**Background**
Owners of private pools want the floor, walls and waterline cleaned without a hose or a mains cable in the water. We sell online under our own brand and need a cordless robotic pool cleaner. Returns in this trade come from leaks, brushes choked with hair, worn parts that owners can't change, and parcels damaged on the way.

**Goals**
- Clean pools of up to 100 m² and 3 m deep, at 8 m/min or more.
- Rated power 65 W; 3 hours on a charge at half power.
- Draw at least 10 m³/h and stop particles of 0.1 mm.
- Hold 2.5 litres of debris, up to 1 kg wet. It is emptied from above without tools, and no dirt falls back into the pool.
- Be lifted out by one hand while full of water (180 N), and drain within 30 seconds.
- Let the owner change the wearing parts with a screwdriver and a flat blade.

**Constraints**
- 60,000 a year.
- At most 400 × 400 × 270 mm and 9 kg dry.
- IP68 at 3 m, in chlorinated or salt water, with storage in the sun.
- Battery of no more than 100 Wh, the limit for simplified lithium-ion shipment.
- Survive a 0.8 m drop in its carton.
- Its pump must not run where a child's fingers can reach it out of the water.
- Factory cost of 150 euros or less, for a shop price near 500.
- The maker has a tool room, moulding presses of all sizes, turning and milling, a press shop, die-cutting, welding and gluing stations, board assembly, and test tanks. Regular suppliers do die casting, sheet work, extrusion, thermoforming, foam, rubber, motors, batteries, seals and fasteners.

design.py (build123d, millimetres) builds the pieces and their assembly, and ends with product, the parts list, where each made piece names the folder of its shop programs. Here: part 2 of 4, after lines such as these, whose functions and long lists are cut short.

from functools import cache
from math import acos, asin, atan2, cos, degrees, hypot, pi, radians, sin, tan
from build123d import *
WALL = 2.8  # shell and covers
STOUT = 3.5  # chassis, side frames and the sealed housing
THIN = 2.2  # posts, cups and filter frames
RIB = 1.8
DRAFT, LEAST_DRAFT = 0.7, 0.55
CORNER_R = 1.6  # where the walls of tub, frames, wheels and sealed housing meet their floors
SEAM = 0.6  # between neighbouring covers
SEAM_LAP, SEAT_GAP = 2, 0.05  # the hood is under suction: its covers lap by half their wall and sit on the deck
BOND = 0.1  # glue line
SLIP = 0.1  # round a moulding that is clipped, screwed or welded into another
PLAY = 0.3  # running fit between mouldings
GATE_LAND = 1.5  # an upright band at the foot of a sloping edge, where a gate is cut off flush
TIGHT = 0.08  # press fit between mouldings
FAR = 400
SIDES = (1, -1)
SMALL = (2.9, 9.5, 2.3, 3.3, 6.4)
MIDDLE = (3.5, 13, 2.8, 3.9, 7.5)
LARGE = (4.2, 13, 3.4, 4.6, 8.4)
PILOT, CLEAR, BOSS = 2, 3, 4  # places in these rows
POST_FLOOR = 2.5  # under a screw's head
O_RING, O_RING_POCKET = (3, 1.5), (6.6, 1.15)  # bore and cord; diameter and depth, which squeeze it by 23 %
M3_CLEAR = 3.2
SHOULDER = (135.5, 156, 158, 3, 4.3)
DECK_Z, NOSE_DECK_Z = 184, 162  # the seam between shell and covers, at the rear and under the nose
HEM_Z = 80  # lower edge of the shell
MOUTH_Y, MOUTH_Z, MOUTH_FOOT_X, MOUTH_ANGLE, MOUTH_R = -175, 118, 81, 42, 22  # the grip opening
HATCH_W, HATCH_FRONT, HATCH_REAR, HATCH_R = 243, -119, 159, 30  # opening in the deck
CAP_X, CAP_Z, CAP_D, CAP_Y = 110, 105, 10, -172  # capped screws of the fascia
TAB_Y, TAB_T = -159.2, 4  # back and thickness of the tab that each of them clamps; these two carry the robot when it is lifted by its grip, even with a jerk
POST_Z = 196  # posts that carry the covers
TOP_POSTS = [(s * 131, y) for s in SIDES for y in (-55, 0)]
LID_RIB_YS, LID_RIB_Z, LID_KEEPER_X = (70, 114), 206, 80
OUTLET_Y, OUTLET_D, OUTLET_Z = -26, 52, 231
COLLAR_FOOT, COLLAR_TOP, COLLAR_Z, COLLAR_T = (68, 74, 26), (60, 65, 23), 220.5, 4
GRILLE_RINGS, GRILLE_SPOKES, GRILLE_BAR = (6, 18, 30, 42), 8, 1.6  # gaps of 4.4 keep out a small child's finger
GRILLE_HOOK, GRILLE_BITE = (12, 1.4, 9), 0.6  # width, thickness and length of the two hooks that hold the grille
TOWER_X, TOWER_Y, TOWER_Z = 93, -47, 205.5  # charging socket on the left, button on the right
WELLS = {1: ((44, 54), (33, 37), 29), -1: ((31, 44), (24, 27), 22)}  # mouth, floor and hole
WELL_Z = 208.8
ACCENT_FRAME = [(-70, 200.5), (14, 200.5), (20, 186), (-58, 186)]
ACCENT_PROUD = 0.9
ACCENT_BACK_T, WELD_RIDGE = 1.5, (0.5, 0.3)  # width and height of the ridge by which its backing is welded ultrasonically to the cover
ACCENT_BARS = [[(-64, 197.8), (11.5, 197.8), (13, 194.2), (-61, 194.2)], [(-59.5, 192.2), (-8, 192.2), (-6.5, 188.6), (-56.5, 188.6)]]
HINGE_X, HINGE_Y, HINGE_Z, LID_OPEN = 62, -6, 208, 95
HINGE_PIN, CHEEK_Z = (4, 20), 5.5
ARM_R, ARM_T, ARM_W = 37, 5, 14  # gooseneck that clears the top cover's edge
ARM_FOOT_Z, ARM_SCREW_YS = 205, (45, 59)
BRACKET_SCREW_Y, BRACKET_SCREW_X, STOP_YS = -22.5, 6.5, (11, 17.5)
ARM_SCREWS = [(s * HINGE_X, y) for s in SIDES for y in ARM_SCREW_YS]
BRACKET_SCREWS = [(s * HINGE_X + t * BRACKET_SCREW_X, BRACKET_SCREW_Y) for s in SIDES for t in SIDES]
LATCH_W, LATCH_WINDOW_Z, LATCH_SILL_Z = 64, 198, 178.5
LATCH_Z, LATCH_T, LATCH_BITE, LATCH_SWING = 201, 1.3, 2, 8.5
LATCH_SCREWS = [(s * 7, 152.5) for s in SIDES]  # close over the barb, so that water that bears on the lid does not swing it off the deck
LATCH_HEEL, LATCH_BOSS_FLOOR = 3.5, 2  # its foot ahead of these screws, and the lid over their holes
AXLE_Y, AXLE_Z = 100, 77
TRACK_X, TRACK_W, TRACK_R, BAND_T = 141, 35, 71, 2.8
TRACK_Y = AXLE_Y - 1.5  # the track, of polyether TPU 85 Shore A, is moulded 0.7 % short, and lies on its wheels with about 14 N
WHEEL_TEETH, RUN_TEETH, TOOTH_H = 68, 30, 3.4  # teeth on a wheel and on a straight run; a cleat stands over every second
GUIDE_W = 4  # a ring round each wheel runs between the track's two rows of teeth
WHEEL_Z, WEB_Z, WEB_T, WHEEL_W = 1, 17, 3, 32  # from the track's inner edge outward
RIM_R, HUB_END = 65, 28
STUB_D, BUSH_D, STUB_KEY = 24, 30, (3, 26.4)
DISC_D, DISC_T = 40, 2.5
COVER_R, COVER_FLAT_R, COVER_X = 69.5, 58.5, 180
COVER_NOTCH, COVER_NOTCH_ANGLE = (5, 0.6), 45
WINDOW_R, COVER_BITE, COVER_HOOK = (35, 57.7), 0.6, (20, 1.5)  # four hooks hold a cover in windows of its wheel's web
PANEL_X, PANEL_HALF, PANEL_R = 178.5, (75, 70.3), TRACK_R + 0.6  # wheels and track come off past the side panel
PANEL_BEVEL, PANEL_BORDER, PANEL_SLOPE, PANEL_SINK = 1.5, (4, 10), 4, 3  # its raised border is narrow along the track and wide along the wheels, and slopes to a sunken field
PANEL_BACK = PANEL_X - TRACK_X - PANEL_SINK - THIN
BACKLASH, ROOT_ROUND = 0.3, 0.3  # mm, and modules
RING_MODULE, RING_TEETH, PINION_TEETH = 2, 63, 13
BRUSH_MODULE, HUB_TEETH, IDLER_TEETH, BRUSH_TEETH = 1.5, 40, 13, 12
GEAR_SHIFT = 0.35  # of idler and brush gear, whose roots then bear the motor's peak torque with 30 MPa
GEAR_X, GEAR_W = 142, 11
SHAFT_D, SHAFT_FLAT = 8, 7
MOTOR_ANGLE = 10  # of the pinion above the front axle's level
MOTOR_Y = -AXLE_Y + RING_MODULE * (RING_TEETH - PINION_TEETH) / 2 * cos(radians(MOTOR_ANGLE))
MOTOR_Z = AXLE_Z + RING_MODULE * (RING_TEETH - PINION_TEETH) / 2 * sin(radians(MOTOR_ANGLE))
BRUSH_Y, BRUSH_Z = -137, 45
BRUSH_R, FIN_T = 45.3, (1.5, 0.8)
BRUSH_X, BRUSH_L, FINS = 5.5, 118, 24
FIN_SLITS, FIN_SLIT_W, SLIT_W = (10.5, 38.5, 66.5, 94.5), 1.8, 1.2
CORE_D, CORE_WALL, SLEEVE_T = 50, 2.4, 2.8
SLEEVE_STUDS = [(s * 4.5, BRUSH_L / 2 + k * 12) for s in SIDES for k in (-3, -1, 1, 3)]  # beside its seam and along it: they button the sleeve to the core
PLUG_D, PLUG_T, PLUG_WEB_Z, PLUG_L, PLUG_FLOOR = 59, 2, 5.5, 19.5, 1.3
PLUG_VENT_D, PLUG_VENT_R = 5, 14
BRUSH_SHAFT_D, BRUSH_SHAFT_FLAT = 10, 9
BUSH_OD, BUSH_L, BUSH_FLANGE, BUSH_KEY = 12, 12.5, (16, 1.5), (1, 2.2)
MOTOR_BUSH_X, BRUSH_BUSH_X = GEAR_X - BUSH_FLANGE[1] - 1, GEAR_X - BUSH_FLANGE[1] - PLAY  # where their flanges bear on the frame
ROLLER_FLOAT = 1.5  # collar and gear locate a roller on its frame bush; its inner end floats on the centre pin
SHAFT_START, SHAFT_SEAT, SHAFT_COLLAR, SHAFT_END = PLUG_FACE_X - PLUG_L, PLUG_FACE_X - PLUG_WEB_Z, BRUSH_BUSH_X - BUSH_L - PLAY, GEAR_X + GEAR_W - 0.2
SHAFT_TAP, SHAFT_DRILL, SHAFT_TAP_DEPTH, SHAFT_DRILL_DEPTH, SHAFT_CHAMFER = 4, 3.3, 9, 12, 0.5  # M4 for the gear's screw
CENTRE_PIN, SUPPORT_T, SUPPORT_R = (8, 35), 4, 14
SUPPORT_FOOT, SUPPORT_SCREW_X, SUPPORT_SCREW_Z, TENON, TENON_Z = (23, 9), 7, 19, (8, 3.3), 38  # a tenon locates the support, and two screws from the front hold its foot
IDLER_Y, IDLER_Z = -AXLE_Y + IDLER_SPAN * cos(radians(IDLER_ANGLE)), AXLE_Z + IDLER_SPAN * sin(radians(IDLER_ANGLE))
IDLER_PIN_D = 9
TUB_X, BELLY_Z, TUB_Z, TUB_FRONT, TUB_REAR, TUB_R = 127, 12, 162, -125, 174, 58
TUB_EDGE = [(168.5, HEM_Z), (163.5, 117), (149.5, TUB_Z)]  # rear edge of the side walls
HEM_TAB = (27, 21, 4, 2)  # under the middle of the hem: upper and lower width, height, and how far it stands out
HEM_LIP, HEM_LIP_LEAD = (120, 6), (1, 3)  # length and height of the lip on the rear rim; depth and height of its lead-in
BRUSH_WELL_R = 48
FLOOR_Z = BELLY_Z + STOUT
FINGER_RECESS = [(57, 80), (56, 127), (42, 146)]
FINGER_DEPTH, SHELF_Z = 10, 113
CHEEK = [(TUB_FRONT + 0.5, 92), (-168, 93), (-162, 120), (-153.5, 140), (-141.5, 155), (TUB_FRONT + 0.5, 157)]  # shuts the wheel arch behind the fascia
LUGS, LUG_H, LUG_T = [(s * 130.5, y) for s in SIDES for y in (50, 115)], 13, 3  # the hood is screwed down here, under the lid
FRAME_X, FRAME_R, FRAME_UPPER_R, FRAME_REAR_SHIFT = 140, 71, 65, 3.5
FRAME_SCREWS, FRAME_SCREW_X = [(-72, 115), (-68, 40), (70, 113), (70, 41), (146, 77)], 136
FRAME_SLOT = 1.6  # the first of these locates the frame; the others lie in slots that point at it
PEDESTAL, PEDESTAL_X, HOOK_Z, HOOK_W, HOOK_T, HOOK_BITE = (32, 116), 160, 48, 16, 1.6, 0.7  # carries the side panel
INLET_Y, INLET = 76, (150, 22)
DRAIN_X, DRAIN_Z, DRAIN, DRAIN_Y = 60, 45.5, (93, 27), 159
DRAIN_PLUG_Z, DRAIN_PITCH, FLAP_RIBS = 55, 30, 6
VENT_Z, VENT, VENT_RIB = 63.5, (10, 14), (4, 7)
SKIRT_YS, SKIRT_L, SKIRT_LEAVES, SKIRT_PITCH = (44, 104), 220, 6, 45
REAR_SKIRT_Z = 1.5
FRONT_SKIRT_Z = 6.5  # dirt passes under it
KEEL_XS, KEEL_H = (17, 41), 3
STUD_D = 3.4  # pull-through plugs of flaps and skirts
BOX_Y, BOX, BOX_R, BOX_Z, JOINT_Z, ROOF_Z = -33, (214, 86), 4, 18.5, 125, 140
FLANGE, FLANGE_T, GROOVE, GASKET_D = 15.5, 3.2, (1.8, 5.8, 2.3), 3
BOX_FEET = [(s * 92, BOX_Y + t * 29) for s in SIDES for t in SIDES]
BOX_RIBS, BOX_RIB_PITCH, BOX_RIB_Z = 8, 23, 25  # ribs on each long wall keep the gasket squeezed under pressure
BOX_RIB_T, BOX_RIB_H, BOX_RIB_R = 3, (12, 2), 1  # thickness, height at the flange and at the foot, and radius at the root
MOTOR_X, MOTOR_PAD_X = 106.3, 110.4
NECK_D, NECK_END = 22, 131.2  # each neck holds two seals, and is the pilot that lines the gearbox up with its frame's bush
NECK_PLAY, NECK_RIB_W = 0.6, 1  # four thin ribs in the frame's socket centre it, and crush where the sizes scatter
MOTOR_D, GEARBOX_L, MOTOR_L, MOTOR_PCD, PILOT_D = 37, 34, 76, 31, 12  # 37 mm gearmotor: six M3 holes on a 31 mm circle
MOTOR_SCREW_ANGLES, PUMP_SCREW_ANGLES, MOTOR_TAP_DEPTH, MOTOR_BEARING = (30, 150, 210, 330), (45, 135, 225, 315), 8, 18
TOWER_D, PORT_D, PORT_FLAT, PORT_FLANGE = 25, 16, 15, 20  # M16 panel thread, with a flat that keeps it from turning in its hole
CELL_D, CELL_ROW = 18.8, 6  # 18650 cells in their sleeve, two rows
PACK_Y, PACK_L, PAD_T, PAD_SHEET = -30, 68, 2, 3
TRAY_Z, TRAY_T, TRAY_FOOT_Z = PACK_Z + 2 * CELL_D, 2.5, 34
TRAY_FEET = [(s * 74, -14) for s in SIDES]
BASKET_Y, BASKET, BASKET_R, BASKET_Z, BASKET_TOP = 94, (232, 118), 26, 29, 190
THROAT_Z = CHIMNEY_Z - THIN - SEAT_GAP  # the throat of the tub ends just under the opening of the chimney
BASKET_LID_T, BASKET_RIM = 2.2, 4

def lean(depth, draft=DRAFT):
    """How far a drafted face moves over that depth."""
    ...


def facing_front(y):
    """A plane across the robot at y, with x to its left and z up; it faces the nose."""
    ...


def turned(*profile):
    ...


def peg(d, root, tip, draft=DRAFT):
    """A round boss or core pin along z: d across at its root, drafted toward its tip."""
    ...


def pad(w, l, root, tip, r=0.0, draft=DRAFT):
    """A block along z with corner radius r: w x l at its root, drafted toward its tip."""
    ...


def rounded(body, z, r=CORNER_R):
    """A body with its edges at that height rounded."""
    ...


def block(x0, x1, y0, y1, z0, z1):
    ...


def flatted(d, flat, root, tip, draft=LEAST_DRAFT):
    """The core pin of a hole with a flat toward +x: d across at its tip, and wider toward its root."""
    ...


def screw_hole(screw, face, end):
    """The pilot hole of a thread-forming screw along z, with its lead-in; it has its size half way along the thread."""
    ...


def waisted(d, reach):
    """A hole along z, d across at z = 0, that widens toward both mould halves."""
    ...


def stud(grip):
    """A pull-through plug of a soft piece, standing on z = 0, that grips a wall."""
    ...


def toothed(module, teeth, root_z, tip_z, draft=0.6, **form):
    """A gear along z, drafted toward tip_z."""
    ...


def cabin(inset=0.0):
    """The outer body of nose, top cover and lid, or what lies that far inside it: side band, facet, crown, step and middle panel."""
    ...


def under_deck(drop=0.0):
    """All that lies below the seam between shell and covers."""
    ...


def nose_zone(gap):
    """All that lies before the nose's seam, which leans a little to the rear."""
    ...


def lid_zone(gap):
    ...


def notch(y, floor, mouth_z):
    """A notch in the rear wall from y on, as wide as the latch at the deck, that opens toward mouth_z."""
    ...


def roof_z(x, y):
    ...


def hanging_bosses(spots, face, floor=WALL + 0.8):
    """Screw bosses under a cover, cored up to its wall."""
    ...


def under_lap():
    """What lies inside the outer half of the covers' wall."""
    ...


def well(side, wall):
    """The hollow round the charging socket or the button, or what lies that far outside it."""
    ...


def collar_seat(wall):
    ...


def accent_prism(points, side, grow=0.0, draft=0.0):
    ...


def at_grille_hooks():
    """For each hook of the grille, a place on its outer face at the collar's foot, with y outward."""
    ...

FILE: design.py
def top_cover_hollows():
    """Wells and the grille's seat, with their holes, and the slots in which the grille's hooks bend."""
    floor, (w, t, _) = COLLAR_Z - THIN, GRILLE_HOOK
    holes = [Pos(s * TOWER_X, TOWER_Y) * peg(WELLS[s][2], TOWER_Z, WELL_Z + 1, -LEAST_DRAFT) for s in SIDES]
    slots = [Pos(0, OUTLET_Y) * at * block(-w / 2 - PLAY, w / 2 + PLAY, -t - 2 * GRILLE_BITE, SLIP, floor, COLLAR_Z) for at in at_grille_hooks()]
    return [well(1, 0), well(-1, 0), collar_seat(0), *holes, *slots, Pos(0, OUTLET_Y) * peg(OUTLET_D + 2 * THIN + 2, floor, COLLAR_Z, 0)]


def top_cover_ends():
    """What lies past the top cover's two seams, but for the tongues that reach under nose and lid."""
    tongues = cabin(WALL / 2 + SEAT_GAP) - [nose_zone(-SEAM_LAP), lid_zone(SEAM_LAP)]
    return [nose_zone(SEAM / 2) - tongues, lid_zone(-SEAM / 2) - tongues]


def top_cover_room():
    bosses = hanging_bosses(TOP_POSTS, POST_Z) + hanging_bosses(BRACKET_SCREWS, HINGE_Z)
    props = [Pos(s * HINGE_X, HINGE_Y + sum(STOP_YS) / 2) * pad(HINGE_PIN[1], 1.6, HINGE_Z + CHEEK_Z, OUTLET_Z, draft=-DRAFT) for s in SIDES]  # back the lid's stops
    rings = [Pos(s * TOWER_X, TOWER_Y) * peg(WELLS[s][2] + 2 * RIB, WELL_Z - 1, TOWER_Z + 2 * SEAT_GAP) for s in SIDES]  # shut the wells against the housing's towers
    catches = [Pos(0, OUTLET_Y, COLLAR_Z) * at * Pos(0, SLIP + RIB / 2) * pad(GRILLE_HOOK[0] + 4, RIB, -THIN, SLIP - GRILLE_HOOK[2], draft=LEAST_DRAFT) for at in at_grille_hooks()]
    return cabin(WALL) - [well(1, THIN), well(-1, THIN), collar_seat(THIN), *rings, *bosses, *props, *catches]


def accent_frame(side):
    return (accent_prism(ACCENT_FRAME, side) - accent_prism(ACCENT_FRAME, side, -1.3)) & cabin().translate((side * ACCENT_PROUD, 0, 0))


def make_top_cover():
    with BuildPart() as cover:
        add([cabin(), accent_frame(1), accent_frame(-1)])
        add(top_cover_room(), mode=Mode.SUBTRACT)
        add([under_deck(-SEAT_GAP), *top_cover_ends()], mode=Mode.SUBTRACT)
        add(top_cover_hollows(), mode=Mode.SUBTRACT)
        add([accent_prism(bar, s, SLIP) for s in SIDES for bar in ACCENT_BARS], mode=Mode.SUBTRACT)
    return cover.part


@cache
def make_left_accent():
    width, height = WELD_RIDGE
    with BuildPart() as accent:
        add(accent_prism(ACCENT_FRAME, 1, -0.5) & cabin(WALL + height))
        add((accent_prism(ACCENT_FRAME, 1, -1.2) - accent_prism(ACCENT_FRAME, 1, -1.2 - width)) & cabin(WALL))
        add([accent_prism(bar, 1, 0, DRAFT) & cabin(-0.7) for bar in ACCENT_BARS])
        add(cabin(WALL + height + ACCENT_BACK_T), mode=Mode.SUBTRACT)
    return accent.part


def make_right_accent():
    with BuildPart() as accent:
        add(make_left_accent())
        mirror(about=Plane.YZ, mode=Mode.REPLACE)
    return accent.part


def collar_body(inset, top):
    with BuildPart() as part:
        for z in (-1 if inset else 0, top):
            f = z / (OUTLET_Z - COLLAR_Z)
            w, l, r = (a + (b - a) * f for a, b in zip(COLLAR_FOOT, COLLAR_TOP))
            with BuildSketch(Plane.XY.offset(z)):
                RectangleRounded(w - 2 * inset, l - 2 * inset, r - inset)
        loft(ruled=True)
    return part.part


def make_outlet_grille():
    """The backs of its barbs slope, so that a blade under the collar lets it go; the impeller is then cleared, or unscrewed, from above."""
    h, r, (w, t, l), tip = OUTLET_Z - COLLAR_Z, OUTLET_D / 2, GRILLE_HOOK, SLIP + GRILLE_BITE
    with BuildPart(mode=Mode.PRIVATE) as hook:
        with BuildSketch(Plane.YZ):
            Polygon((-t, 0), (0, 0), (0, -l), (tip, -l - 0.25), (tip, -l - 0.9), (-0.4, -l - 3), (lean(l + 3) - t, -l - 3), align=None)
        extrude(amount=w / 2, both=True)
        add(pad(w, FAR, 0, -l - 3), mode=Mode.INTERSECT)
    with BuildPart() as grille:
        add([collar_body(0, h), pad(*COLLAR_FOOT[:2], 0, GATE_LAND, COLLAR_FOOT[2])])
        add(collar_body(THIN, h - COLLAR_T), mode=Mode.SUBTRACT)
        add(turned((0, 0), (r, 0), (r, h - 1.5), (r + 1.5, h), (0, h)), mode=Mode.SUBTRACT)
        with BuildSketch(Plane.XY.offset(h - COLLAR_T)):
            for d in GRILLE_RINGS[::-1]:
                Circle((d + GRILLE_BAR) / 2)
                Circle((d - GRILLE_BAR) / 2, mode=Mode.SUBTRACT)
            with PolarLocations((r + GRILLE_RINGS[0] / 2 + 0.5) / 2, GRILLE_SPOKES):
                Rectangle(r - GRILLE_RINGS[0] / 2 + 0.5, GRILLE_BAR)
        extrude(amount=COLLAR_T - 1.5)
        add([at * hook.part for at in at_grille_hooks()])
    return grille.part


def latch_window():
    return notch(HATCH_REAR, LATCH_WINDOW_Z, LATCH_SILL_Z)


def lid_room():
    ribs = [Pos(0, y) * pad(2 * SHOULDER[0] - 10, 1.4, LID_RIB_Z, OUTLET_Z, draft=-DRAFT) for y in LID_RIB_YS]
    ribs += [Pos(s * (LATCH_W / 2 + 1.2), HATCH_REAR + 6) * pad(1.2, 19, DECK_Z, OUTLET_Z, draft=-DRAFT) for s in SIDES]  # shut the window beside the latch
    ribs += [Pos(0, HATCH_REAR - 0.5 - LATCH_T / 2) * pad(LATCH_W + 2, 1.2, LATCH_Z + SEAT_GAP, OUTLET_Z, draft=-DRAFT)]  # and above it
    ribs += [Pos(s * LID_KEEPER_X, sum(LID_RIB_YS) / 2) * pad(1.4, LID_RIB_YS[1] - LID_RIB_YS[0], BASKET_TOP + BASKET_LID_T + PLAY, OUTLET_Z, draft=-DRAFT) for s in SIDES]  # keep the basket, which would float, on its throat
    rebate = under_lap() - lid_zone(SEAM / 2 + SEAM_LAP)
    tips = [Pos(x, y) * peg(SMALL[CLEAR], LATCH_Z, roof_z(x, y) - LATCH_BOSS_FLOOR, 0) for x, y in LATCH_SCREWS]  # these two holes reach into the wall
    return cabin(WALL) + rebate + tips - (ribs + hanging_bosses(ARM_SCREWS, ARM_FOOT_Z) + hanging_bosses(LATCH_SCREWS, LATCH_Z, LATCH_BOSS_FLOOR))


def make_lid():
    with BuildPart() as lid:
        add(cabin())
        add(lid_room(), mode=Mode.SUBTRACT)
        add(lid_zone(SEAM / 2) - under_deck(-SEAT_GAP), mode=Mode.INTERSECT)
        add(latch_window(), mode=Mode.SUBTRACT)
    return lid.part


def arm_outline(inset):
    """The gooseneck about its pin, as it lies with the lid shut."""
    t, foot = ARM_T / 2 - inset, ARM_FOOT_Z - HINGE_Z - ARM_T / 2
    with BuildSketch() as sketch:
        with BuildLine() as spine:
            at = lambda a: (ARM_R * cos(radians(a)), ARM_R * sin(radians(a)))
            level = degrees(atan2(foot, ARM_R))
            Line((0, 0), at(-LID_OPEN))
            ThreePointArc(at(-LID_OPEN), at(-LID_OPEN / 2), (at(level)[0], foot))
            Line((at(level)[0], foot), (ARM_SCREW_YS[-1] - HINGE_Y + 4, foot))
            offset(amount=t)
        make_face()
        Circle(HINGE_PIN[0] / 2 + 2.5 - inset)
    return sketch.sketch


def make_hinge_arm():
    with BuildPart() as arm:
        for z, inset in ((0, 0), (ARM_W / 2, lean(ARM_W / 2))):
            with BuildSketch(Plane.XY.offset(z)):
                add(arm_outline(inset))
        loft(ruled=True)
        mirror(about=Plane.XY)
        add(waisted(HINGE_PIN[0] + 0.2, ARM_W / 2), mode=Mode.SUBTRACT)
        with Locations(*[Plane((y - HINGE_Y, ARM_FOOT_Z - HINGE_Z + 1, 0), z_dir=(0, 1, 0)) for y in ARM_SCREW_YS]):
            Hole(SMALL[CLEAR] / 2, ARM_T + 2)
    return arm.part


def make_hinge_bracket():
    """A clevis about the hinge pin; the bar across its tail stops the open lid."""
    gap, length = ARM_W / 2 + PLAY, HINGE_PIN[1]
    with BuildPart() as bracket:
        add(block(-12, 12, BRACKET_SCREW_Y - HINGE_Y - 5, -7, -POST_FLOOR, 0))
        for s in SIDES:
            with Locations((s * (gap + length / 2) / 2, 4)):
                add([pad(length / 2 - gap, 28, 0, z) for z in (-5, CHEEK_Z)])
        add([Pos(0, -8.5) * pad(23.6, 2.6, -1, -5), *[Pos(s * 10.8, -14.3) * pad(2, 14, -1, -5) for s in SIDES]])  # ribs that bear the open lid
        add(block(-gap - 1, gap + 1, *STOP_YS, ARM_T / 2, CHEEK_Z))
        with Locations(*[(s * BRACKET_SCREW_X, BRACKET_SCREW_Y - HINGE_Y) for s in SIDES]):
            Hole(SMALL[CLEAR] / 2)
        Cylinder((HINGE_PIN[0] - TIGHT / 2) / 2, 30, rotation=(0, 90, 0), mode=Mode.SUBTRACT)
    return bracket.part


def make_lid_latch():
    """A sprung plate behind the lid's window: a finger presses its ledge in, and the barb leaves the deck."""
    back, catch_z, root = HATCH_REAR - 0.5, DECK_Z - WALL - 0.2, LATCH_Z - POST_FLOOR
    with BuildPart() as latch:
        with BuildSketch(Plane.YZ):
            Polygon((back, LATCH_Z), (back - LATCH_T, LATCH_Z), (back - LATCH_T + lean(LATCH_Z - catch_z + 5), catch_z - 5), (back, catch_z - 5), align=None)
        extrude(amount=LATCH_W / 2 - 0.2, both=True)
        with Locations((0, back, DECK_Z)):  # only a tongue reaches below the deck
            with GridLocations(LATCH_W, 0, 2, 1):
                Box(LATCH_W - 24, 5, 12, align=(Align.CENTER, Align.CENTER, Align.MAX), mode=Mode.SUBTRACT)
        add(block(-12, 12, LATCH_SCREWS[0][1] - LATCH_HEEL, back - 1, root, LATCH_Z))
        with BuildSketch(Plane.YZ):  # barb with its lead-in
            Polygon((back - 1, catch_z), (HATCH_REAR + LATCH_BITE, catch_z), (HATCH_REAR + LATCH_BITE, catch_z - 0.8), (back, catch_z - 5), (back - 1, catch_z - 5), align=None)
        extrude(amount=10, both=True)
        with Locations(rearward(0, DECK_Z + 3.2)):
            add(pad(LATCH_W - 8, 2, back - 1, back + 7.5))
        with Locations(*[(x, y, LATCH_Z) for x, y in LATCH_SCREWS]):
            Hole(SMALL[CLEAR] / 2, 5)
    return latch.part


# Chassis


def on_side(side, x, y, z, angle=0.0):
    """A plane on the left (1) or right (-1) whose z points outward, and whose x is turned by angle from the rear upward."""
    return Plane((side * x, y, z), x_dir=(0, cos(radians(angle)), sin(radians(angle))), z_dir=(side, 0, 0))


def rearward(x, z):
    """A plane whose z runs toward the rear along y, with its x across the robot."""
    return Plane((x, 0, z), x_dir=(1, 0, 0), z_dir=(0, 1, 0))


def pitched(count, pitch):
    return [(k - (count - 1) / 2) * pitch for k in range(count)]


def finger_recess(grow, y0, y1):
    with BuildPart() as part:
        for y, more in ((y0, grow), (y1, grow - lean(y1 - y0, 2))):
            with BuildSketch(facing_front(y)):
                half = [(x + more, z + (more if z > FINGER_RECESS[1][1] else 0)) for x, z in FINGER_RECESS]
                Polygon(*half, *[(-x, z) for x, z in half[::-1]], align=None)
        loft(ruled=True)
    return part.part


def tub_section(inset):
    """The tub cut lengthwise: belly, rounded tail, and a front wall that wraps round the brush."""
    r, top = BRUSH_WELL_R + inset, TUB_Z + bool(inset)
    front = TUB_FRONT + inset
    with BuildSketch(Plane.YZ) as sketch:
        with BuildLine():
            meet = (front, BRUSH_Z + (r * r - (front - BRUSH_Y) ** 2) ** 0.5)
            well_edge = RadiusArc(meet, (BRUSH_Y + r, BRUSH_Z), r)
            tail = RadiusArc((TUB_REAR - TUB_R, BELLY_Z + inset), (TUB_REAR - inset, BELLY_Z + TUB_R), inset - TUB_R)
            Polyline(well_edge @ 1, (BRUSH_Y + r + bool(inset) * lean(BRUSH_Z), BELLY_Z + inset), tail @ 0)
            upper = [(TUB_REAR - inset + lean(top - BELLY_Z - TUB_R), top)] if inset else [(TUB_REAR, TUB_EDGE[0][1]), *TUB_EDGE]
            Polyline(tail @ 1, *upper, (front - bool(inset) * lean(top - meet[1]), top), meet)
        make_face()
    return sketch.sketch


def tub_room():
    with BuildPart() as room:
        extrude(tub_section(STOUT), amount=TUB_X, both=True)
        add(pad(2 * (TUB_X - STOUT), 2 * FAR, FLOOR_Z, TUB_Z + 1, draft=-LEAST_DRAFT), mode=Mode.INTERSECT)
        fillet(room.edges().filter_by(lambda edge: abs(edge.center().X) > 1 and edge.center().Z < TUB_Z), CORNER_R)
        add(finger_recess(STOUT - 0.5, TUB_FRONT, TUB_FRONT + FINGER_DEPTH + 4) & Pos(0, TUB_FRONT) * pad(FAR, 2 * (FINGER_DEPTH + STOUT), FINGER_RECESS[0][1], TUB_Z), mode=Mode.SUBTRACT)
        for s in SIDES:
            add(Pos(s * DRAIN_X, DRAIN_Y + 7) * pad(DRAIN[0] + 2 * STOUT, 14 + 2 * STOUT, FLOOR_Z, DRAIN_Z + DRAIN[1] / 2 + WALL), mode=Mode.SUBTRACT)
            add(Pos(s * 100, BASKET_Y - 5) * pad(THIN, 70, FLOOR_Z, BASKET_Z), mode=Mode.SUBTRACT)  # the basket stands on these ribs
            add(Pos(s * SUPPORT_SCREW_X, BRUSH_Y + BRUSH_WELL_R + 5) * pad(SMALL[BOSS], 5, FLOOR_Z, SUPPORT_SCREW_Z + SMALL[BOSS] / 2), mode=Mode.SUBTRACT)  # boss for the support's screw
        add(Pos(0, INLET_Y) * pad(INLET[0] + 2 * THIN, INLET[1] + 2 * THIN, FLOOR_Z, THROAT_Z, 4 + THIN), mode=Mode.SUBTRACT)
        add([Pos(x, y) * peg(15.5, FLOOR_Z, BOX_Z, 10) for x, y in BOX_FEET], mode=Mode.SUBTRACT)
    return room.part


def drain_recess(side):
    return rearward(side * DRAIN_X, DRAIN_Z) * pad(*DRAIN, DRAIN_Y, TUB_REAR + 1, draft=-DRAFT)


def motor_slot(side):
    return Pos(side * (TUB_X - STOUT), MOTOR_Y) * pad(2 * STOUT + 0.2, NECK_D + 1, MOTOR_Z - NECK_D / 2 - 0.5, TUB_Z + 1, draft=-DRAFT)


def cheek(side):
    with BuildPart() as part:
        with BuildSketch(Plane.YZ):
            Polygon(*CHEEK, align=None)
        extrude(amount=TUB_X, both=True)
        add(rearward(side * (TUB_X - STOUT / 2), SHELF_Z) * pad(WALL, FAR, CHEEK[0][0], MOUTH_Y), mode=Mode.INTERSECT)
    return part.part


def hem_lip():
    """Backs the shell's rear hem, which the pump's suction would draw off the tub's rim; the tub's room takes its front half away."""
    (length, height), (lead, lead_h) = HEM_LIP, HEM_LIP_LEAD
    with BuildPart() as lip:
        with Locations((0, TUB_REAR - STOUT)):
            add(pad(length, 2 * THIN, HEM_Z, HEM_Z + height))
        top = lip.faces().sort_by(Axis.Z)[-1]
        chamfer(top.edges().sort_by(Axis.Y)[-1], lead, lead_h, reference=top)
    return lip.part

def make_tub():
    with BuildPart() as tub:
        extrude(tub_section(0), amount=TUB_X, both=True)
        add(hem_lip())
        add(tub_room(), mode=Mode.SUBTRACT)
        # Front wall: finger recess, shelf, cheeks, ribs, and a tube for each fascia screw
        add(finger_recess(0, TUB_FRONT - 1, TUB_FRONT + FINGER_DEPTH), mode=Mode.SUBTRACT)
        add(rearward(0, SHELF_Z) * pad(2 * FINGER_RECESS[0][0], THIN - 0.2, TUB_FRONT, TUB_FRONT + FINGER_DEPTH + 0.5, draft=-DRAFT))  # 30 lie between it and the grip's lip
        for s in SIDES:
            add([cheek(s), rearward(s * 74, 132) * pad(36, THIN, TUB_FRONT + 0.5, TUB_FRONT - 8)])
            add(rearward(s * CAP_X, CAP_Z) * peg(LARGE[BOSS] + 1, TUB_FRONT + 0.5, TAB_Y))
            add([rearward(s * CAP_X, CAP_Z) * pad(*size, TUB_FRONT + 0.5, TUB_FRONT - 22) for size in ((20, RIB), (RIB, 20))])
            add(rearward(s * CAP_X, CAP_Z) * screw_hole(LARGE, TAB_Y, TUB_FRONT - 1), mode=Mode.SUBTRACT)
            # Side wall: bosses for the frame and a slot for the sealed unit's neck
            add([on_side(s, 0, y, z) * peg(MIDDLE[BOSS] + 0.5, TUB_X, FRAME_SCREW_X) for y, z in FRAME_SCREWS])
            add([on_side(s, 0, y, z) * screw_hole(MIDDLE, FRAME_SCREW_X, TUB_X - 1.6) for y, z in FRAME_SCREWS], mode=Mode.SUBTRACT)
            add(motor_slot(s), mode=Mode.SUBTRACT)
            # Tail: the drain's recess, its windows and the holes for the flap's plugs
            add(drain_recess(s), mode=Mode.SUBTRACT)
            for x in pitched(3, DRAIN_PITCH):
                add(rearward(s * DRAIN_X + x, DRAIN_Z - 2.5) * pad(DRAIN_PITCH - 7, 11, DRAIN_Y - 5, DRAIN_Y, 2, -1), mode=Mode.SUBTRACT)
                add(rearward(s * DRAIN_X + x, DRAIN_PLUG_Z) * peg(STUD_D, DRAIN_Y - 5, DRAIN_Y, 0), mode=Mode.SUBTRACT)
            add([Pos(s * x, -15) * pad(THIN, 90, BELLY_Z, BELLY_Z - KEEL_H) for x in KEEL_XS])
        add(rearward(0, VENT_Z) * pad(*VENT, TUB_REAR - 6, TUB_REAR + 1, 3, -DRAFT), mode=Mode.SUBTRACT)
        with BuildSketch(facing_front(TUB_REAR)):
            upper, lower, height, proud = HEM_TAB
            Polygon((-upper / 2, HEM_Z), (-lower / 2, HEM_Z - height), (lower / 2, HEM_Z - height), (upper / 2, HEM_Z), align=None)
        extrude(amount=proud, dir=(0, 1, 0))
        for x, y in LUGS:
            add(on_side(1 if x > 0 else -1, 0, y, TUB_Z) * pad(MIDDLE[BOSS], 2 * LUG_H, TUB_X - 1, abs(x) + MIDDLE[BOSS] / 2) & block(-FAR, FAR, -FAR, FAR, 0, TUB_Z))
            add(Pos(x, y) * screw_hole(MIDDLE, TUB_Z, TUB_Z - LUG_H + 1.5), mode=Mode.SUBTRACT)
        # Brush well: the mortise and screw holes of the centre support
        well_y = BRUSH_Y + BRUSH_WELL_R
        add(rearward(0, TENON_Z) * pad(SUPPORT_T + 0.3, TENON[0] + 0.3, well_y, well_y + STOUT + 1), mode=Mode.SUBTRACT)
        add([rearward(s * SUPPORT_SCREW_X, SUPPORT_SCREW_Z) * screw_hole(SMALL, well_y, well_y + 8) for s in SIDES], mode=Mode.SUBTRACT)
        # Belly: inlet, and the holes for skirts and sealed unit
        add(Pos(0, INLET_Y) * pad(*INLET, BELLY_Z, THROAT_Z + 1, 4), mode=Mode.SUBTRACT)
        add([Pos(x, y) * (peg(9.5, BELLY_Z, FLOOR_Z) + peg(LARGE[CLEAR], BELLY_Z, BOX_Z + 1, 0)) for x, y in BOX_FEET], mode=Mode.SUBTRACT)
        with Locations(*[(x, y, FLOOR_Z) for x in pitched(5, SKIRT_PITCH) for y in SKIRT_YS]):
            Hole(STUD_D / 2, STOUT + 1)
    return tub.part


def frame_outline(inset):
    """A side frame seen from outside, about the middle of the axles: full below the shell's hem, smaller above it."""
    with BuildSketch() as sketch:
        with Locations((FRAME_REAR_SHIFT / 2, 0)):
            SlotCenterToCenter(2 * AXLE_Y + FRAME_REAR_SHIFT, 2 * (FRAME_R - inset))
        with Locations((0, HEM_Z - PLAY - AXLE_Z - inset)):
            Rectangle(FAR, FAR, align=(Align.CENTER, Align.MIN), mode=Mode.SUBTRACT)
        SlotCenterToCenter(2 * AXLE_Y, 2 * (FRAME_UPPER_R - inset))
    return sketch.sketch


def at_frame_screws(d, root, tip, draft=DRAFT):
    """A boss or core pin at each screw of the left frame: the first is round, and the others are slots that point at it."""
    (first_y, first_z), *others = FRAME_SCREWS
    with BuildPart() as slot:
        with BuildSketch(Plane.XY.offset(root)):
            SlotCenterToCenter(FRAME_SLOT, d)
        extrude(amount=tip - root, taper=draft)
    slots = [Pos(y, z - AXLE_Z) * Rot(0, 0, degrees(atan2(z - first_z, y - first_y))) * slot.part for y, z in others]
    return [Pos(first_y, first_z - AXLE_Z) * peg(d, root, tip, draft), *slots]


def frame_hollows():
    """What is cored out of the left frame from the tub's side: pedestal, stub axles, screw bosses, the idler's pin and the socket for the sealed unit's neck."""
    stub_end, neck = TRACK_X + HUB_END + PLAY, NECK_D - 2 * lean(TUB_X - MOTOR_PAD_X)
    ribs = [Rot(0, 0, a) * pad(2 * NECK_D, NECK_RIB_W, NECK_END + 1, TUB_X + 0.5) for a in (45, 135)]
    return [
        pad(PEDESTAL[0] - 2 * WALL, PEDESTAL[1] - 2 * WALL, TUB_X, PEDESTAL_X - WALL, 1.5),
        *[Pos(s * AXLE_Y, 0) * (peg(STUB_D - 6, TUB_X, stub_end - 3) - peg(LARGE[BOSS], stub_end, stub_end - 13)) for s in SIDES],
        *at_frame_screws(MIDDLE[BOSS] + 0.8, TUB_X, FRAME_SCREW_X),
        Pos(IDLER_Y, IDLER_Z - AXLE_Z) * peg(7.5, TUB_X, GEAR_X - 3.5),
        Pos(MOTOR_Y, MOTOR_Z - AXLE_Z) * (peg(neck + NECK_PLAY, TUB_X, NECK_END + 0.5) - ribs + peg(neck, TUB_X, NECK_END + 0.5)),
    ]


@cache
def make_left_frame():
    """Built with x toward the rear, y up from the axles and z outward, as it lies against the tub."""
    plate = TUB_X + STOUT
    at = lambda y, z: Pos(y, z - AXLE_Z)
    seats = [(at(MOTOR_Y, MOTOR_Z), MOTOR_BUSH_X), (at(BRUSH_Y, BRUSH_Z), BRUSH_BUSH_X)]
    axles = [Pos(s * AXLE_Y, 0) for s in SIDES]
    stub_end = TRACK_X + HUB_END + PLAY
    with BuildPart() as frame:
        extrude(Pos(0, 0, TUB_X) * frame_outline(0), amount=FRAME_X - TUB_X, taper=DRAFT)
        extrude(Pos(0, 0, FRAME_X) * frame_outline(WALL), amount=plate - FRAME_X, taper=DRAFT, mode=Mode.SUBTRACT)
        fillet(frame.edges().filter_by_position(Axis.Z, plate - 0.1, plate + 0.1), CORNER_R)
        add(at(MOTOR_Y, TUB_Z - 11.5) * pad(NECK_D + 9, 22, TUB_X, TUB_X + WALL))  # shuts the tub's slot
        for y, angles in ((-AXLE_Y, (MOTOR_ANGLE, 90, 150, 270)), (AXLE_Y, (45, 90, 180, 270, 315))):  # ribs
            for a in angles:
                reach = FRAME_R - 1.5 if a == 270 else FRAME_UPPER_R - 1.5
                add(Pos(y, 0) * Rot(0, 0, a) * Pos(reach / 2, 0) * pad(reach, THIN, plate, FRAME_X))
        add([a * peg(STUB_D, plate, stub_end, LEAST_DRAFT) for a in axles] + [a * Rot(0, 0, 90) * pad(STUB_KEY[1], STUB_KEY[0], plate, stub_end, draft=LEAST_DRAFT) for a in axles])
        add([a * peg(BUSH_OD + 5.5, plate, seat_end) for a, seat_end in seats] + [at(MOTOR_Y, MOTOR_Z) * peg(NECK_D + 2 * WALL, plate, NECK_END + STOUT)])
        add(at(IDLER_Y, IDLER_Z) * turned((0, plate), (6.5, plate), (6.3, GEAR_X - PLAY), (IDLER_PIN_D / 2, GEAR_X - PLAY), (IDLER_PIN_D / 2 - lean(GEAR_W), GEAR_X + GEAR_W + PLAY), (0, GEAR_X + GEAR_W + PLAY)))
        add(at_frame_screws(13.5, plate, FRAME_SCREW_X + LUG_T))
        add(pad(*PEDESTAL, plate, PEDESTAL_X, 4))
        add(frame_hollows(), mode=Mode.SUBTRACT)
        add(at_frame_screws(MIDDLE[CLEAR], TUB_X, FRAME_X, 0), mode=Mode.SUBTRACT)
        add([a * bush_seat(seat_end, TUB_X) for a, seat_end in seats], mode=Mode.SUBTRACT)
        add([a * peg(BUSH_FLANGE[0] + 3, seat_end, FRAME_X + 1, 0) for a, seat_end in seats], mode=Mode.SUBTRACT)
        add([a * screw_hole(LARGE, stub_end, stub_end - 13) for a in axles] + [at(IDLER_Y, IDLER_Z) * screw_hole(MIDDLE, GEAR_X + GEAR_W + PLAY, GEAR_X - 3.5)], mode=Mode.SUBTRACT)
        with Locations(*[(0, s * (HOOK_Z - 1.6), PEDESTAL_X) for s in SIDES]):  # slots for the side panel's hooks
            Box(HOOK_W + PLAY, 3.2 + 2 * BOND, 8, mode=Mode.SUBTRACT)
    return frame.part


def make_right_frame():
    with BuildPart() as frame:
        add(make_left_frame())
        mirror(about=Plane.XZ, mode=Mode.REPLACE)
    return frame.part


def make_drain_flap():
    """Built on its back: x across, y downward from the middle of the recess, z toward the rear."""
    w, hinge, foot = DRAIN[0] - 4, DRAIN_Z - DRAIN_PLUG_Z + 3.5, DRAIN[1] / 2 - 1.5
    with BuildPart() as flap:
        add(block(-w / 2, w / 2, 0.5 - DRAIN[1] / 2, hinge, 0, 2.5))
        add(block(-31, 31, 0.5 - DRAIN[1] / 2, 2.3 - DRAIN[1] / 2, 0, 5))
        add(block(-w / 2, w / 2, hinge, hinge + 2, 0, 0.8))  # the web that bends
        add(block(-w / 2, w / 2, hinge + 2, foot, 0, 1.6))
        add(block(-w / 2, w / 2, hinge + 6, hinge + 8, 0, 3.5))
        for x in pitched(FLAP_RIBS, (w - 8) / (FLAP_RIBS - 1)):
            with BuildSketch(Plane.YZ.offset(x)):
                Polygon((hinge + 2, 1), (hinge + 2, 2), (hinge + 4, 5.5), (hinge + 8, 5.5), (foot, 1.8), (foot, 1), align=None)
            extrude(amount=4, both=True)
        with Locations(*[Plane((x, DRAIN_Z - DRAIN_PLUG_Z, 0), z_dir=(0, 0, -1)) for x in pitched(3, DRAIN_PITCH)]):
            add(stud(STOUT - lean(DRAIN_PLUG_Z - FLOOR_Z) + 0.1))
    return flap.part


def make_vent_plug():
    with BuildPart() as plug:
        add(pad(VENT[0] + 0.4, VENT[1] + 0.4, -STOUT - 1, -0.8, 3.2, 0))
        add(pad(VENT[0] - 3.6, VENT[1] - 3.6, -0.8, -3, 2), mode=Mode.SUBTRACT)
        add(pad(*VENT_RIB, -3, 0, 1))
    return plug.part


def skirt(edge_z):
    """A slit strip that hangs from the belly and gathers the flow to the inlet."""
    drop = BELLY_Z - edge_z
    with BuildPart() as strip:
        with BuildSketch(Plane.YZ):
            Polygon((-4.5, 0), (6, 0), (6, -drop), (4.8, -drop), (4.2, -2), (-4.5, -2), align=None)
        extrude(amount=SKIRT_L / 2, both=True)
        with Locations(*[(x, 5, -drop) for x in pitched(SKIRT_LEAVES - 1, SKIRT_L / SKIRT_LEAVES)]):
            Box(SLIT_W, 4, 2 * (drop - 2.5), mode=Mode.SUBTRACT)
        with GridLocations(SKIRT_PITCH, 0, 5, 1):
            add(stud(STOUT))
    return strip.part


def make_front_skirt():
    return skirt(FRONT_SKIRT_Z)


def make_rear_skirt():
    return skirt(REAR_SKIRT_Z)


# Tracks, wheels and gears; each is built about its axle, with z outward from the track's inner edge


def round_the_track(step):
    """The planes of every step-th tooth's place on the band: origin on its inside, x outward."""
    places, half = [], WHEEL_TEETH // 2
    for s in SIDES:
        places += [((s * TRACK_Y, 0), s * -90 + 180 * k / half) for k in range(half)]
        places += [((s * (TRACK_Y - 2 * TRACK_Y * k / RUN_TEETH), 0), s * 90) for k in range(RUN_TEETH)]
    return [Pos(*centre) * Rot(0, 0, angle) * Pos(TRACK_R, 0) for centre, angle in places[::step]]


def make_track():
    top = AXLE_Z - TRACK_R
    with BuildPart() as cleat:
        with BuildSketch():
            Polygon((1, -3), (BAND_T, -2.6), (top, -1.3), (top, 1.3), (BAND_T, 2.6), (1, 3), align=None)
        extrude(amount=TRACK_W - 0.5)
        with BuildSketch(Plane.XZ):  # both ends slope down to the band
            Polygon((0, 0.5), (BAND_T, 0.5), (top, 2), (top, TRACK_W - 4.5), (BAND_T, TRACK_W - 1), (0, TRACK_W - 1), align=None)
        extrude(amount=4, both=True, mode=Mode.INTERSECT)
    with BuildPart(mode=Mode.PRIVATE) as tooth:
        with BuildSketch(Plane.XY.offset(WHEEL_Z)):
            Polygon((1, -1.9), (-TOOTH_H + 0.2, -1.1), (-TOOTH_H + 0.2, 1.1), (1, 1.9), align=None)
        extrude(amount=WHEEL_W - WHEEL_Z - PLAY)
        with Locations((0, 0, WEB_Z)):  # the way of the wheels' guide rings
            Box(4 * TOOTH_H, 4 * TOOTH_H, GUIDE_W + 2 * PLAY, mode=Mode.SUBTRACT)
    with BuildPart() as track:
        with BuildSketch():
            SlotCenterToCenter(2 * TRACK_Y, 2 * (TRACK_R + BAND_T))
            SlotCenterToCenter(2 * TRACK_Y, 2 * TRACK_R, mode=Mode.SUBTRACT)
        extrude(amount=TRACK_W)
        add([at * cleat.part for at in round_the_track(2)] + [at * tooth.part for at in round_the_track(1)])
    return track.part


def rim_outline(inset):
    """The wheel's outside: ribs that lie between the track's teeth."""
    low, high = TRACK_R - TOOTH_H - 0.2 - inset, TRACK_R - inset
    rib = [(low, 1.5 - inset), (high, 1.05 - inset)]
    points = [(r, -w) for r, w in rib] + rib[::-1]
    return Wire.make_polygon([Vector(*p).rotate(Axis.Z, 360 * (k + 0.5) / WHEEL_TEETH) for k in range(WHEEL_TEETH) for p in points])


@cache
def wheel_tread():
    """The ribbed outside of a wheel, with its guide ring."""
    guide = [(RIM_R + 1.5, GUIDE_W / 2), (TRACK_R - 0.3, GUIDE_W / 2 - 0.2)]
    with BuildPart() as tread:
        add(Solid.make_loft([Pos(0, 0, z) * rim_outline(lean(z - WEB_Z, 0.6)) for z in (WHEEL_Z, WEB_Z, WHEEL_W)], ruled=True))
        add(turned(*[(r, WEB_Z - w) for r, w in guide], (TRACK_R - 0.2, WEB_Z), *[(r, WEB_Z + w) for r, w in guide[::-1]]))
        add(peg(2 * (RIM_R + 1), 0, FAR, 0), mode=Mode.SUBTRACT)
    return tread.part


def wheel(driven):
    outer = WEB_Z + WEB_T
    bore = lambda z: (BUSH_D + PLAY) / 2 - lean(z - WHEEL_Z, LEAST_DRAFT)
    with BuildPart() as part:
        add(peg(2 * (RIM_R + 2), WHEEL_Z, WHEEL_W, 0))
        add(rounded(turned((0, outer), (RIM_R - lean(WHEEL_W - outer), outer), (RIM_R, WHEEL_W - 1), (RIM_R + 0.6, WHEEL_W), (0, WHEEL_W)), outer), mode=Mode.SUBTRACT)
        add(peg(BUSH_D + 6, WEB_Z, HUB_END))
        with PolarLocations((RIM_R + BUSH_D / 2 + 2.5) / 2, 4, 45):
            with Locations((0, 6), (0, -6)):
                add(pad(RIM_R - BUSH_D / 2 + 0.5, RIB, outer, outer + 4))
        add(turned((0, WHEEL_Z), (bore(WHEEL_Z) + 0.5, WHEEL_Z), (bore(WHEEL_Z), WHEEL_Z + 0.6), (bore(HUB_END), HUB_END), (0, HUB_END)), mode=Mode.SUBTRACT)
        with BuildSketch(Plane.XY.offset(WEB_Z)):  # windows, whose outer edges the cover's hooks catch under
            with PolarLocations(WINDOW_R[1], 4):
                RectangleRounded(2 * (WINDOW_R[1] - WINDOW_R[0]), COVER_HOOK[0] + PLAY, 4)
            Circle(WINDOW_R[1], mode=Mode.INTERSECT)
        extrude(amount=WEB_T, mode=Mode.SUBTRACT)
        if driven:
            hub_gear = toothed(BRUSH_MODULE, HUB_TEETH, WEB_Z, WHEEL_Z, thicker=lean(WEB_Z - GEAR_W)) - peg(BRUSH_MODULE * (HUB_TEETH - 2.5) - 5, WHEEL_Z, WEB_Z)
            room = toothed(RING_MODULE, RING_TEETH, WHEEL_Z, WEB_Z, thicker=BACKLASH / 2, tip=1.25, root=0.65, root_round=0) - hub_gear
        else:
            room = rounded(peg(2 * RIM_R, WHEEL_Z, WEB_Z), WEB_Z)
        add(room - peg(BUSH_D + 6, WEB_Z, WHEEL_Z + 0.1), mode=Mode.SUBTRACT)
        add(wheel_tread())
    return part.part


def make_drive_wheel():
    """Inner teeth for the motor's pinion, and a gear round the hub that drives the brush."""
    return wheel(True)


def make_idler_wheel():
    return wheel(False)


def make_wheel_bush():
    seat, end, plate = FRAME_X - TRACK_X, HUB_END + PLAY, TUB_X + STOUT - TRACK_X
    with BuildPart() as bush:
        add(turned((0, seat), (BUSH_D / 2 + 3, seat), (BUSH_D / 2 + 3, WHEEL_Z - 0.2), (BUSH_D / 2, WHEEL_Z - 0.2), (BUSH_D / 2 - lean(end - 0.6, LEAST_DRAFT), end - 0.6), (BUSH_D / 2 - 0.8, end), (0, end)))
        add([peg(STUB_D + 0.15, plate, end + 1, LEAST_DRAFT), pad(STUB_KEY[0] + 0.2, STUB_KEY[1] + 0.3, plate, end + 1, draft=LEAST_DRAFT)], mode=Mode.SUBTRACT)
    return bush.part


def make_retaining_disc():
    with BuildPart() as disc:
        with BuildSketch(Plane.XZ):
            Polygon((LARGE[CLEAR] / 2, 0), (DISC_D / 2, 0), (DISC_D / 2, DISC_T - 1), (DISC_D / 2 - 1.5, DISC_T), (LARGE[CLEAR] / 2, DISC_T), align=None)
        revolve(axis=Axis.Z)
    return disc.part


def cover_notches():
    """Four notches under a cover's edge take a blade, and one of them the scar of the wheel's sprue."""
    width, depth = COVER_NOTCH
    return [Rot(0, 0, COVER_NOTCH_ANGLE + 90 * k) * block(RIM_R + 0.2, COVER_R + 1, -width / 2, width / 2, WHEEL_W, WHEEL_W + depth) for k in range(4)]


def make_wheel_cover():
    """A spigot centres it in the wheel's rim. The backs of its barbs slope at 70 degrees, so that a blade under the rim lets it go."""
    face, spigot, seat = COVER_X - TRACK_X, RIM_R - 0.1, WHEEL_W
    (width, thickness), back, tip, root = COVER_HOOK, WINDOW_R[1] - 0.1, WINDOW_R[1] + COVER_BITE, face - 1
    barb = [(back, WEB_Z), (tip, WEB_Z - 0.25), (tip, WEB_Z - 0.9), (back - 0.4, WEB_Z - 3)]
    hook_ring = turned((tip + 0.15, root), (tip + 0.05, seat), (back, seat), *barb, (back - thickness + 0.2, WEB_Z - 3), (back - thickness - 0.1, root))
    with BuildPart() as cover:
        with BuildSketch(Plane.XZ):
            Polygon((0, face), (COVER_FLAT_R, face), (COVER_R, seat + 2), (COVER_R, seat), (spigot, seat), (spigot, seat - 2), (spigot - 0.6, seat - 3), (spigot - 1.6, seat - 3), (spigot - 1.8, seat + 1.9), (COVER_FLAT_R - 3, face - WALL), (0, face - WALL), align=None)
        revolve(axis=Axis.Z)
        add([Rot(0, 0, a) * pad(FAR, width + 6, seat, 0, draft=-DRAFT) for a in (0, 90)] + cover_notches(), mode=Mode.SUBTRACT)
        add([hook_ring & Rot(0, 0, a) * pad(FAR, width, root, 0) for a in (0, 90)])
    return cover.part


def between_wheels(*levels, reach=PANEL_HALF[0]):
    """A waisted block between the wheels. Each level is its z, and how far it stands in from the side panel's edges along the track and along the wheels."""
    h, zs = PANEL_HALF[1], [z for z, _, _ in levels]
    with BuildPart() as part:
        with BuildSketch(Plane.YZ):
            half = [(h - inset, z) for z, inset, _ in levels]
            Polygon(*half, *[(-y, z) for y, z in half[::-1]], align=None)
        extrude(amount=reach, both=True)
        with GridLocations(2 * AXLE_Y, 0, 2, 1):
            add(turned((0, zs[0]), *[(PANEL_R + inset, z) for z, _, inset in levels], (0, zs[-1])), mode=Mode.SUBTRACT)
    return part.part


def panel_body(wall):
    """The side panel's border and sunken field, or the room that lies that far behind them."""
    face, shift = PANEL_X - TRACK_X - wall, wall / 3
    field = between_wheels((face - PANEL_SINK, *[b + PANEL_SLOPE - shift for b in PANEL_BORDER]), (face, *[b - shift for b in PANEL_BORDER]))
    land, edge = wall + lean(GATE_LAND, 1), PANEL_BEVEL + wall / 2
    return between_wheels((PANEL_BACK, wall, wall), (PANEL_BACK + GATE_LAND, land, land), (face, edge, edge), reach=PANEL_HALF[0] - 3.5 * wall) - field


def make_side_panel():
    rest, root = PEDESTAL_X - TRACK_X, PANEL_BACK + 1
    with BuildPart() as panel:
        add(panel_body(0))
        add(panel_body(THIN), mode=Mode.SUBTRACT)
        add([Pos(s * 12, 0) * pad(RIB - 0.3, 70, root, rest) for s in SIDES])  # ribs that stand on the frame
        with BuildPart():  # hooks
            barb, catch = HOOK_Z + HOOK_BITE, rest - WALL - 0.1
            with BuildSketch(Plane.YZ):
                Polygon((barb + 0.2, root), (barb, rest + 0.3), (HOOK_Z, rest + 0.3), (HOOK_Z, catch), (barb, catch), (barb, catch - 0.6), (HOOK_Z - 0.4, catch - 3.5), (HOOK_Z - HOOK_T + 0.25, catch - 3.5), (HOOK_Z - HOOK_T, root), align=None)
                mirror(about=Plane.YZ)
            extrude(amount=HOOK_W, both=True)
            add(pad(HOOK_W, FAR, root, 0), mode=Mode.INTERSECT)
    return panel.part


def keyed_bore():
    return flatted(SHAFT_D + 0.02, SHAFT_FLAT + 0.02, GEAR_W, 0)


def make_pinion():
    with BuildPart() as pinion:
        add(toothed(RING_MODULE, PINION_TEETH, 0, GEAR_W))
        add(peg(17.4, 0, GEAR_W - 2.5) - peg(13, 0, GEAR_W, -DRAFT), mode=Mode.SUBTRACT)
        add(keyed_bore(), mode=Mode.SUBTRACT)
    return pinion.part


def shifted_gear(teeth):
    """A small gear of the brush train, with its tips shortened by a tenth of a module."""
    thicker = 2 * GEAR_SHIFT * BRUSH_MODULE * tan(radians(20)) - BACKLASH / 2
    return toothed(BRUSH_MODULE, teeth, 0, GEAR_W, thicker=thicker, tip=0.9 + GEAR_SHIFT, root=1.25 - GEAR_SHIFT)


def make_idler_gear():
    with BuildPart() as gear:
        add(shifted_gear(IDLER_TEETH))
        add(peg(IDLER_PIN_D + PLAY, 0, GEAR_W), mode=Mode.SUBTRACT)
    return gear.part


def make_brush_gear():
    with BuildPart() as gear:
        add(shifted_gear(BRUSH_TEETH))
        add(keyed_bore(), mode=Mode.SUBTRACT)
    return gear.part


def bush_key(root, tip, play=0.0):
    """The rib that keeps a bush from turning, or its keyway."""
    height, width = BUSH_KEY
    return Pos(BUSH_OD / 2, 0) * pad(2 * height + play, width + play, root, tip, draft=LEAST_DRAFT)


def bush_seat(mouth_z, end):
    return peg(BUSH_OD, mouth_z, end, LEAST_DRAFT) + bush_key(mouth_z, end, 0.2)


def make_shaft_bush():
    """Keyed in its seat; the gear or the centre support in front of its flange shuts it in."""
    r, bore, taper = (BUSH_OD + TIGHT) / 2, (SHAFT_D + PLAY) / 2, lean(BUSH_L, LEAST_DRAFT)
    with BuildPart() as bush:
        with BuildSketch(Plane.XZ):
            Polygon((bore + 0.4, -BUSH_L), (r - 0.5, -BUSH_L), (r - taper, 0.6 - BUSH_L), (r, 0), (BUSH_FLANGE[0] / 2, 0), (BUSH_FLANGE[0] / 2, BUSH_FLANGE[1]), (bore + 0.4, BUSH_FLANGE[1]), (bore, BUSH_FLANGE[1] - 0.5), (bore + taper, 0.5 - BUSH_L), align=None)
        revolve(axis=Axis.Z)
        add(bush_key(0, 1 - BUSH_L))
    return bush.part


# Brush rollers, built along z from their inner end


def stud_seats():
    """A plane on the core's outside for each stud of the sleeve; it faces inward."""
    return [Plane((CORE_D / 2, y, z), z_dir=(-1, 0, 0)) for y, z in SLEEVE_STUDS]


def make_brush_sleeve():
    """Open along one seam, so that it is unbuttoned from its core and changed with the roller in place."""
    root, (thick, thin) = CORE_D / 2 + SLEEVE_T, FIN_T
    with BuildPart() as sleeve:
        with BuildSketch():
            Circle(root)
            with PolarLocations(0, FINS, 180 / FINS):
                Polygon((root - 1, -thick / 2), (BRUSH_R, -thin / 2), (BRUSH_R, thin / 2), (root - 1, thick / 2), align=None)
            Circle(CORE_D / 2, mode=Mode.SUBTRACT)
            Rectangle(BRUSH_R, SLIT_W, align=(Align.MIN, Align.CENTER), mode=Mode.SUBTRACT)  # the seam
        extrude(amount=BRUSH_L)
        slit = [(root + 2.5, FIN_SLIT_W / 2 - lean(BRUSH_R - root)), (BRUSH_R + 1, FIN_SLIT_W / 2)]
        add([turned(*[(r, z - w) for r, w in slit], *[(r, z + w) for r, w in slit[::-1]]) for z in FIN_SLITS], mode=Mode.SUBTRACT)
        add([at * stud(CORE_WALL + 1.2) for at in stud_seats()])
    return sleeve.part


def core_bore(end, past=0.0):
    """Half of the core's bore, from that end to the middle; it has the taper of the plugs' spigots."""
    return peg(CORE_D - 2 * CORE_WALL + 2 * lean(past, LEAST_DRAFT), end + past if end else -past, BRUSH_L / 2, LEAST_DRAFT)


def make_brush_core():
    with BuildPart() as core:
        Cylinder(CORE_D / 2, BRUSH_L, align=(Align.CENTER, Align.CENTER, Align.MIN))
        add([core_bore(0), core_bore(BRUSH_L)], mode=Mode.SUBTRACT)
        add([at * peg(STUD_D + 0.1, 0, 2 * CORE_WALL, LEAST_DRAFT) for at in stud_seats()], mode=Mode.SUBTRACT)
    return core.part


def end_plug(bore):
    """Its flange's outer face lies on z = 0; the spigot is cemented into the core."""
    r, hub, web = CORE_D / 2 - CORE_WALL - BOND, BUSH_OD / 2 + 2.5, PLUG_WEB_Z + 2.5
    with BuildPart() as plug:
        with BuildSketch(Plane.XZ):
            Polygon((0, PLUG_WEB_Z), (r - 3, PLUG_WEB_Z), (r - 2, 0), (PLUG_D / 2 - 0.5, 0), (PLUG_D / 2, 0.5), (PLUG_D / 2, PLUG_T), (r, PLUG_T), (r - lean(PLUG_L - 3, LEAST_DRAFT), PLUG_L - 1), (r - 0.8, PLUG_L), (r - 2, PLUG_L), (r - 2.3, web), (hub + 0.2, web), (hub, PLUG_L), (0, PLUG_L), align=None)
        revolve(axis=Axis.Z)
        with PolarLocations((r + hub - 2) / 2, 6, 30):
            add(pad(r - hub, 1.5, web, PLUG_L - 3))
        add(bore, mode=Mode.SUBTRACT)
    return plug.part


def make_drive_plug():
    return end_plug(flatted(BRUSH_SHAFT_D - TIGHT, BRUSH_SHAFT_FLAT - TIGHT, PLUG_WEB_Z, PLUG_L))


def make_idle_plug():
    """Its bore is blind, so that the two rollers shut the centre pin in; three holes let the roller flood and drain."""
    vents = [Rot(0, 0, a) * Pos(PLUG_VENT_R, 0) * peg(PLUG_VENT_D, 0, PLUG_L, 0) for a in (0, 120, 240)]
    return end_plug(bush_seat(PLUG_WEB_Z, PLUG_L - PLUG_FLOOR) + vents)


def shaft_tapping(end):
    r, core = SHAFT_TAP / 2, SHAFT_DRILL / 2
    return turned((0, end), (r, end), (r, end - SHAFT_TAP_DEPTH), (core, end - SHAFT_TAP_DEPTH), (core, end - SHAFT_DRILL_DEPTH), (0, end - SHAFT_DRILL_DEPTH - core * tan(radians(20))))


def make_brush_shaft():
    """z is measured from the robot's centre plane."""
    big, small, c = BRUSH_SHAFT_D / 2, SHAFT_D / 2, SHAFT_CHAMFER
    with BuildPart() as shaft:
        with BuildSketch(Plane.XZ):
            Polygon((0, SHAFT_START), (big - c, SHAFT_START), (big, SHAFT_START + c), (big, SHAFT_COLLAR), (small, SHAFT_COLLAR), (small, SHAFT_END - c), (small - c, SHAFT_END), (0, SHAFT_END), align=None)
        revolve(axis=Axis.Z)
        add([block(BRUSH_SHAFT_FLAT - big, 9, -9, 9, 0, SHAFT_SEAT), block(SHAFT_FLAT - small, 9, -9, 9, GEAR_X, FAR)], mode=Mode.SUBTRACT)
        add(shaft_tapping(SHAFT_END), mode=Mode.SUBTRACT)
    return shaft.part


def make_centre_support():
    """Built about the brush's axis, with x toward the rear and y up."""
    wall, hub_end = BRUSH_WELL_R, BRUSH_X - PLUG_T + PLUG_WEB_Z - BUSH_FLANGE[1] - ROLLER_FLOAT
    (width, height), foot_y = SUPPORT_FOOT, SUPPORT_SCREW_Z - BRUSH_Z
    with BuildPart() as support:
        with BuildSketch():
            with BuildLine():
                seat = CenterArc((0, 0), wall, 0, 65)
                Polyline(seat @ 1, (-SUPPORT_R * 0.8, SUPPORT_R * 0.6), (0, -SUPPORT_R), (wall, foot_y - height / 2), seat @ 0)
            make_face()
            Circle(SUPPORT_R)
            with Locations((wall, TENON_Z - BRUSH_Z)):
                RectangleRounded(2 * TENON[1], TENON[0], 1)
        extrude(amount=SUPPORT_T / 2, both=True)
        add([peg(CENTRE_PIN[0] + 6, 0, s * hub_end) for s in SIDES])
        add([Pos(wall, foot_y) * pad(2 * POST_FLOOR, height, 0, s * width / 2, draft=LEAST_DRAFT) - block(wall, FAR, -FAR, FAR, -FAR, FAR) for s in SIDES])
        with Locations(*[Plane((wall, foot_y, s * SUPPORT_SCREW_X), z_dir=(1, 0, 0)) for s in SIDES]):
            Hole(SMALL[CLEAR] / 2, POST_FLOOR + 1)
        add(waisted(CENTRE_PIN[0] - TIGHT, hub_end), mode=Mode.SUBTRACT)
    return support.part


# Sealed unit


def box_pad(outward, root, tip, draft=DRAFT):
    """The sealed housing's plan, that far outside its inner edge at the joint."""
    return Pos(0, BOX_Y) * pad(BOX[0] + 2 * outward, BOX[1] + 2 * outward, root, tip, BOX_R + outward, draft)


def bolt_circle(pcd, angles):
    return [(pcd / 2 * cos(radians(a)), pcd / 2 * sin(radians(a))) for a in angles]


def round_motor(at):
    return [at * Pos(*spot) for spot in bolt_circle(MOTOR_PCD, MOTOR_SCREW_ANGLES)]


def motor_screw_hole(face, end):
    """The hole of a motor's screw along z, with the pocket of its O-ring in the wet face."""
    d, depth = O_RING_POCKET
    return peg(M3_CLEAR, face, end, 0) + peg(d, face, face - depth, 0)


def d_flat(play=0.0):
    """What the flat of a panel thread along z takes away."""
    return block(PORT_FLAT - PORT_D / 2 + play, FAR, -FAR, FAR, 0, FAR)

def housing_room():
    floor = BOX_Z + STOUT
    with BuildPart() as room:
        add(box_pad(0, JOINT_Z, floor, 0.6))
        fillet(room.edges().group_by(Axis.Z)[0], CORNER_R)
        add([block(s * MOTOR_X, s * FAR, MOTOR_Y + t * 10.5, MOTOR_Y + t * 16.5, 0, MOTOR_Z + 11) for s in SIDES for t in SIDES], mode=Mode.SUBTRACT)  # seats of the gearboxes
        add([Pos(x, y) * peg(LARGE[BOSS] + 0.4, floor, floor + 10) for x, y in BOX_FEET], mode=Mode.SUBTRACT)
        add([Pos(x, y) * (peg(MIDDLE[BOSS] + 0.4, floor, TRAY_FOOT_Z) - screw_hole(MIDDLE, TRAY_FOOT_Z, floor)) for x, y in TRAY_FEET], mode=Mode.SUBTRACT)
        for s in SIDES:  # ribs round the battery
            add(Pos(s * (CELL_ROW * CELL_D / 2 + 1.5), PACK_Y) * pad(THIN, 40, floor, floor + 14), mode=Mode.SUBTRACT)
            add(Pos(0, PACK_Y + s * (PACK_L / 2 + 1.5)) * pad(70, THIN, floor, floor + 14), mode=Mode.SUBTRACT)
    return room.part


def housing_ribs():
    """Each is drawn across the housing, from one long wall to the other."""
    top = JOINT_Z - GROOVE[2] - FLANGE_T
    upper, lower = (BOX[1] / 2 + STOUT + h for h in BOX_RIB_H)
    with BuildPart() as ribs:
        with BuildSketch(Plane.YZ):
            Polygon((-lower, BOX_RIB_Z), (lower, BOX_RIB_Z), (upper, top), (-upper, top), align=None)
        extrude(amount=BOX[0] / 2, both=True)
        with GridLocations(BOX_RIB_PITCH, 0, BOX_RIBS, 1):
            add(pad(BOX_RIB_T, FAR, top, BOX_RIB_Z, draft=LEAST_DRAFT), mode=Mode.INTERSECT)
    return Pos(0, BOX_Y) * ribs.part
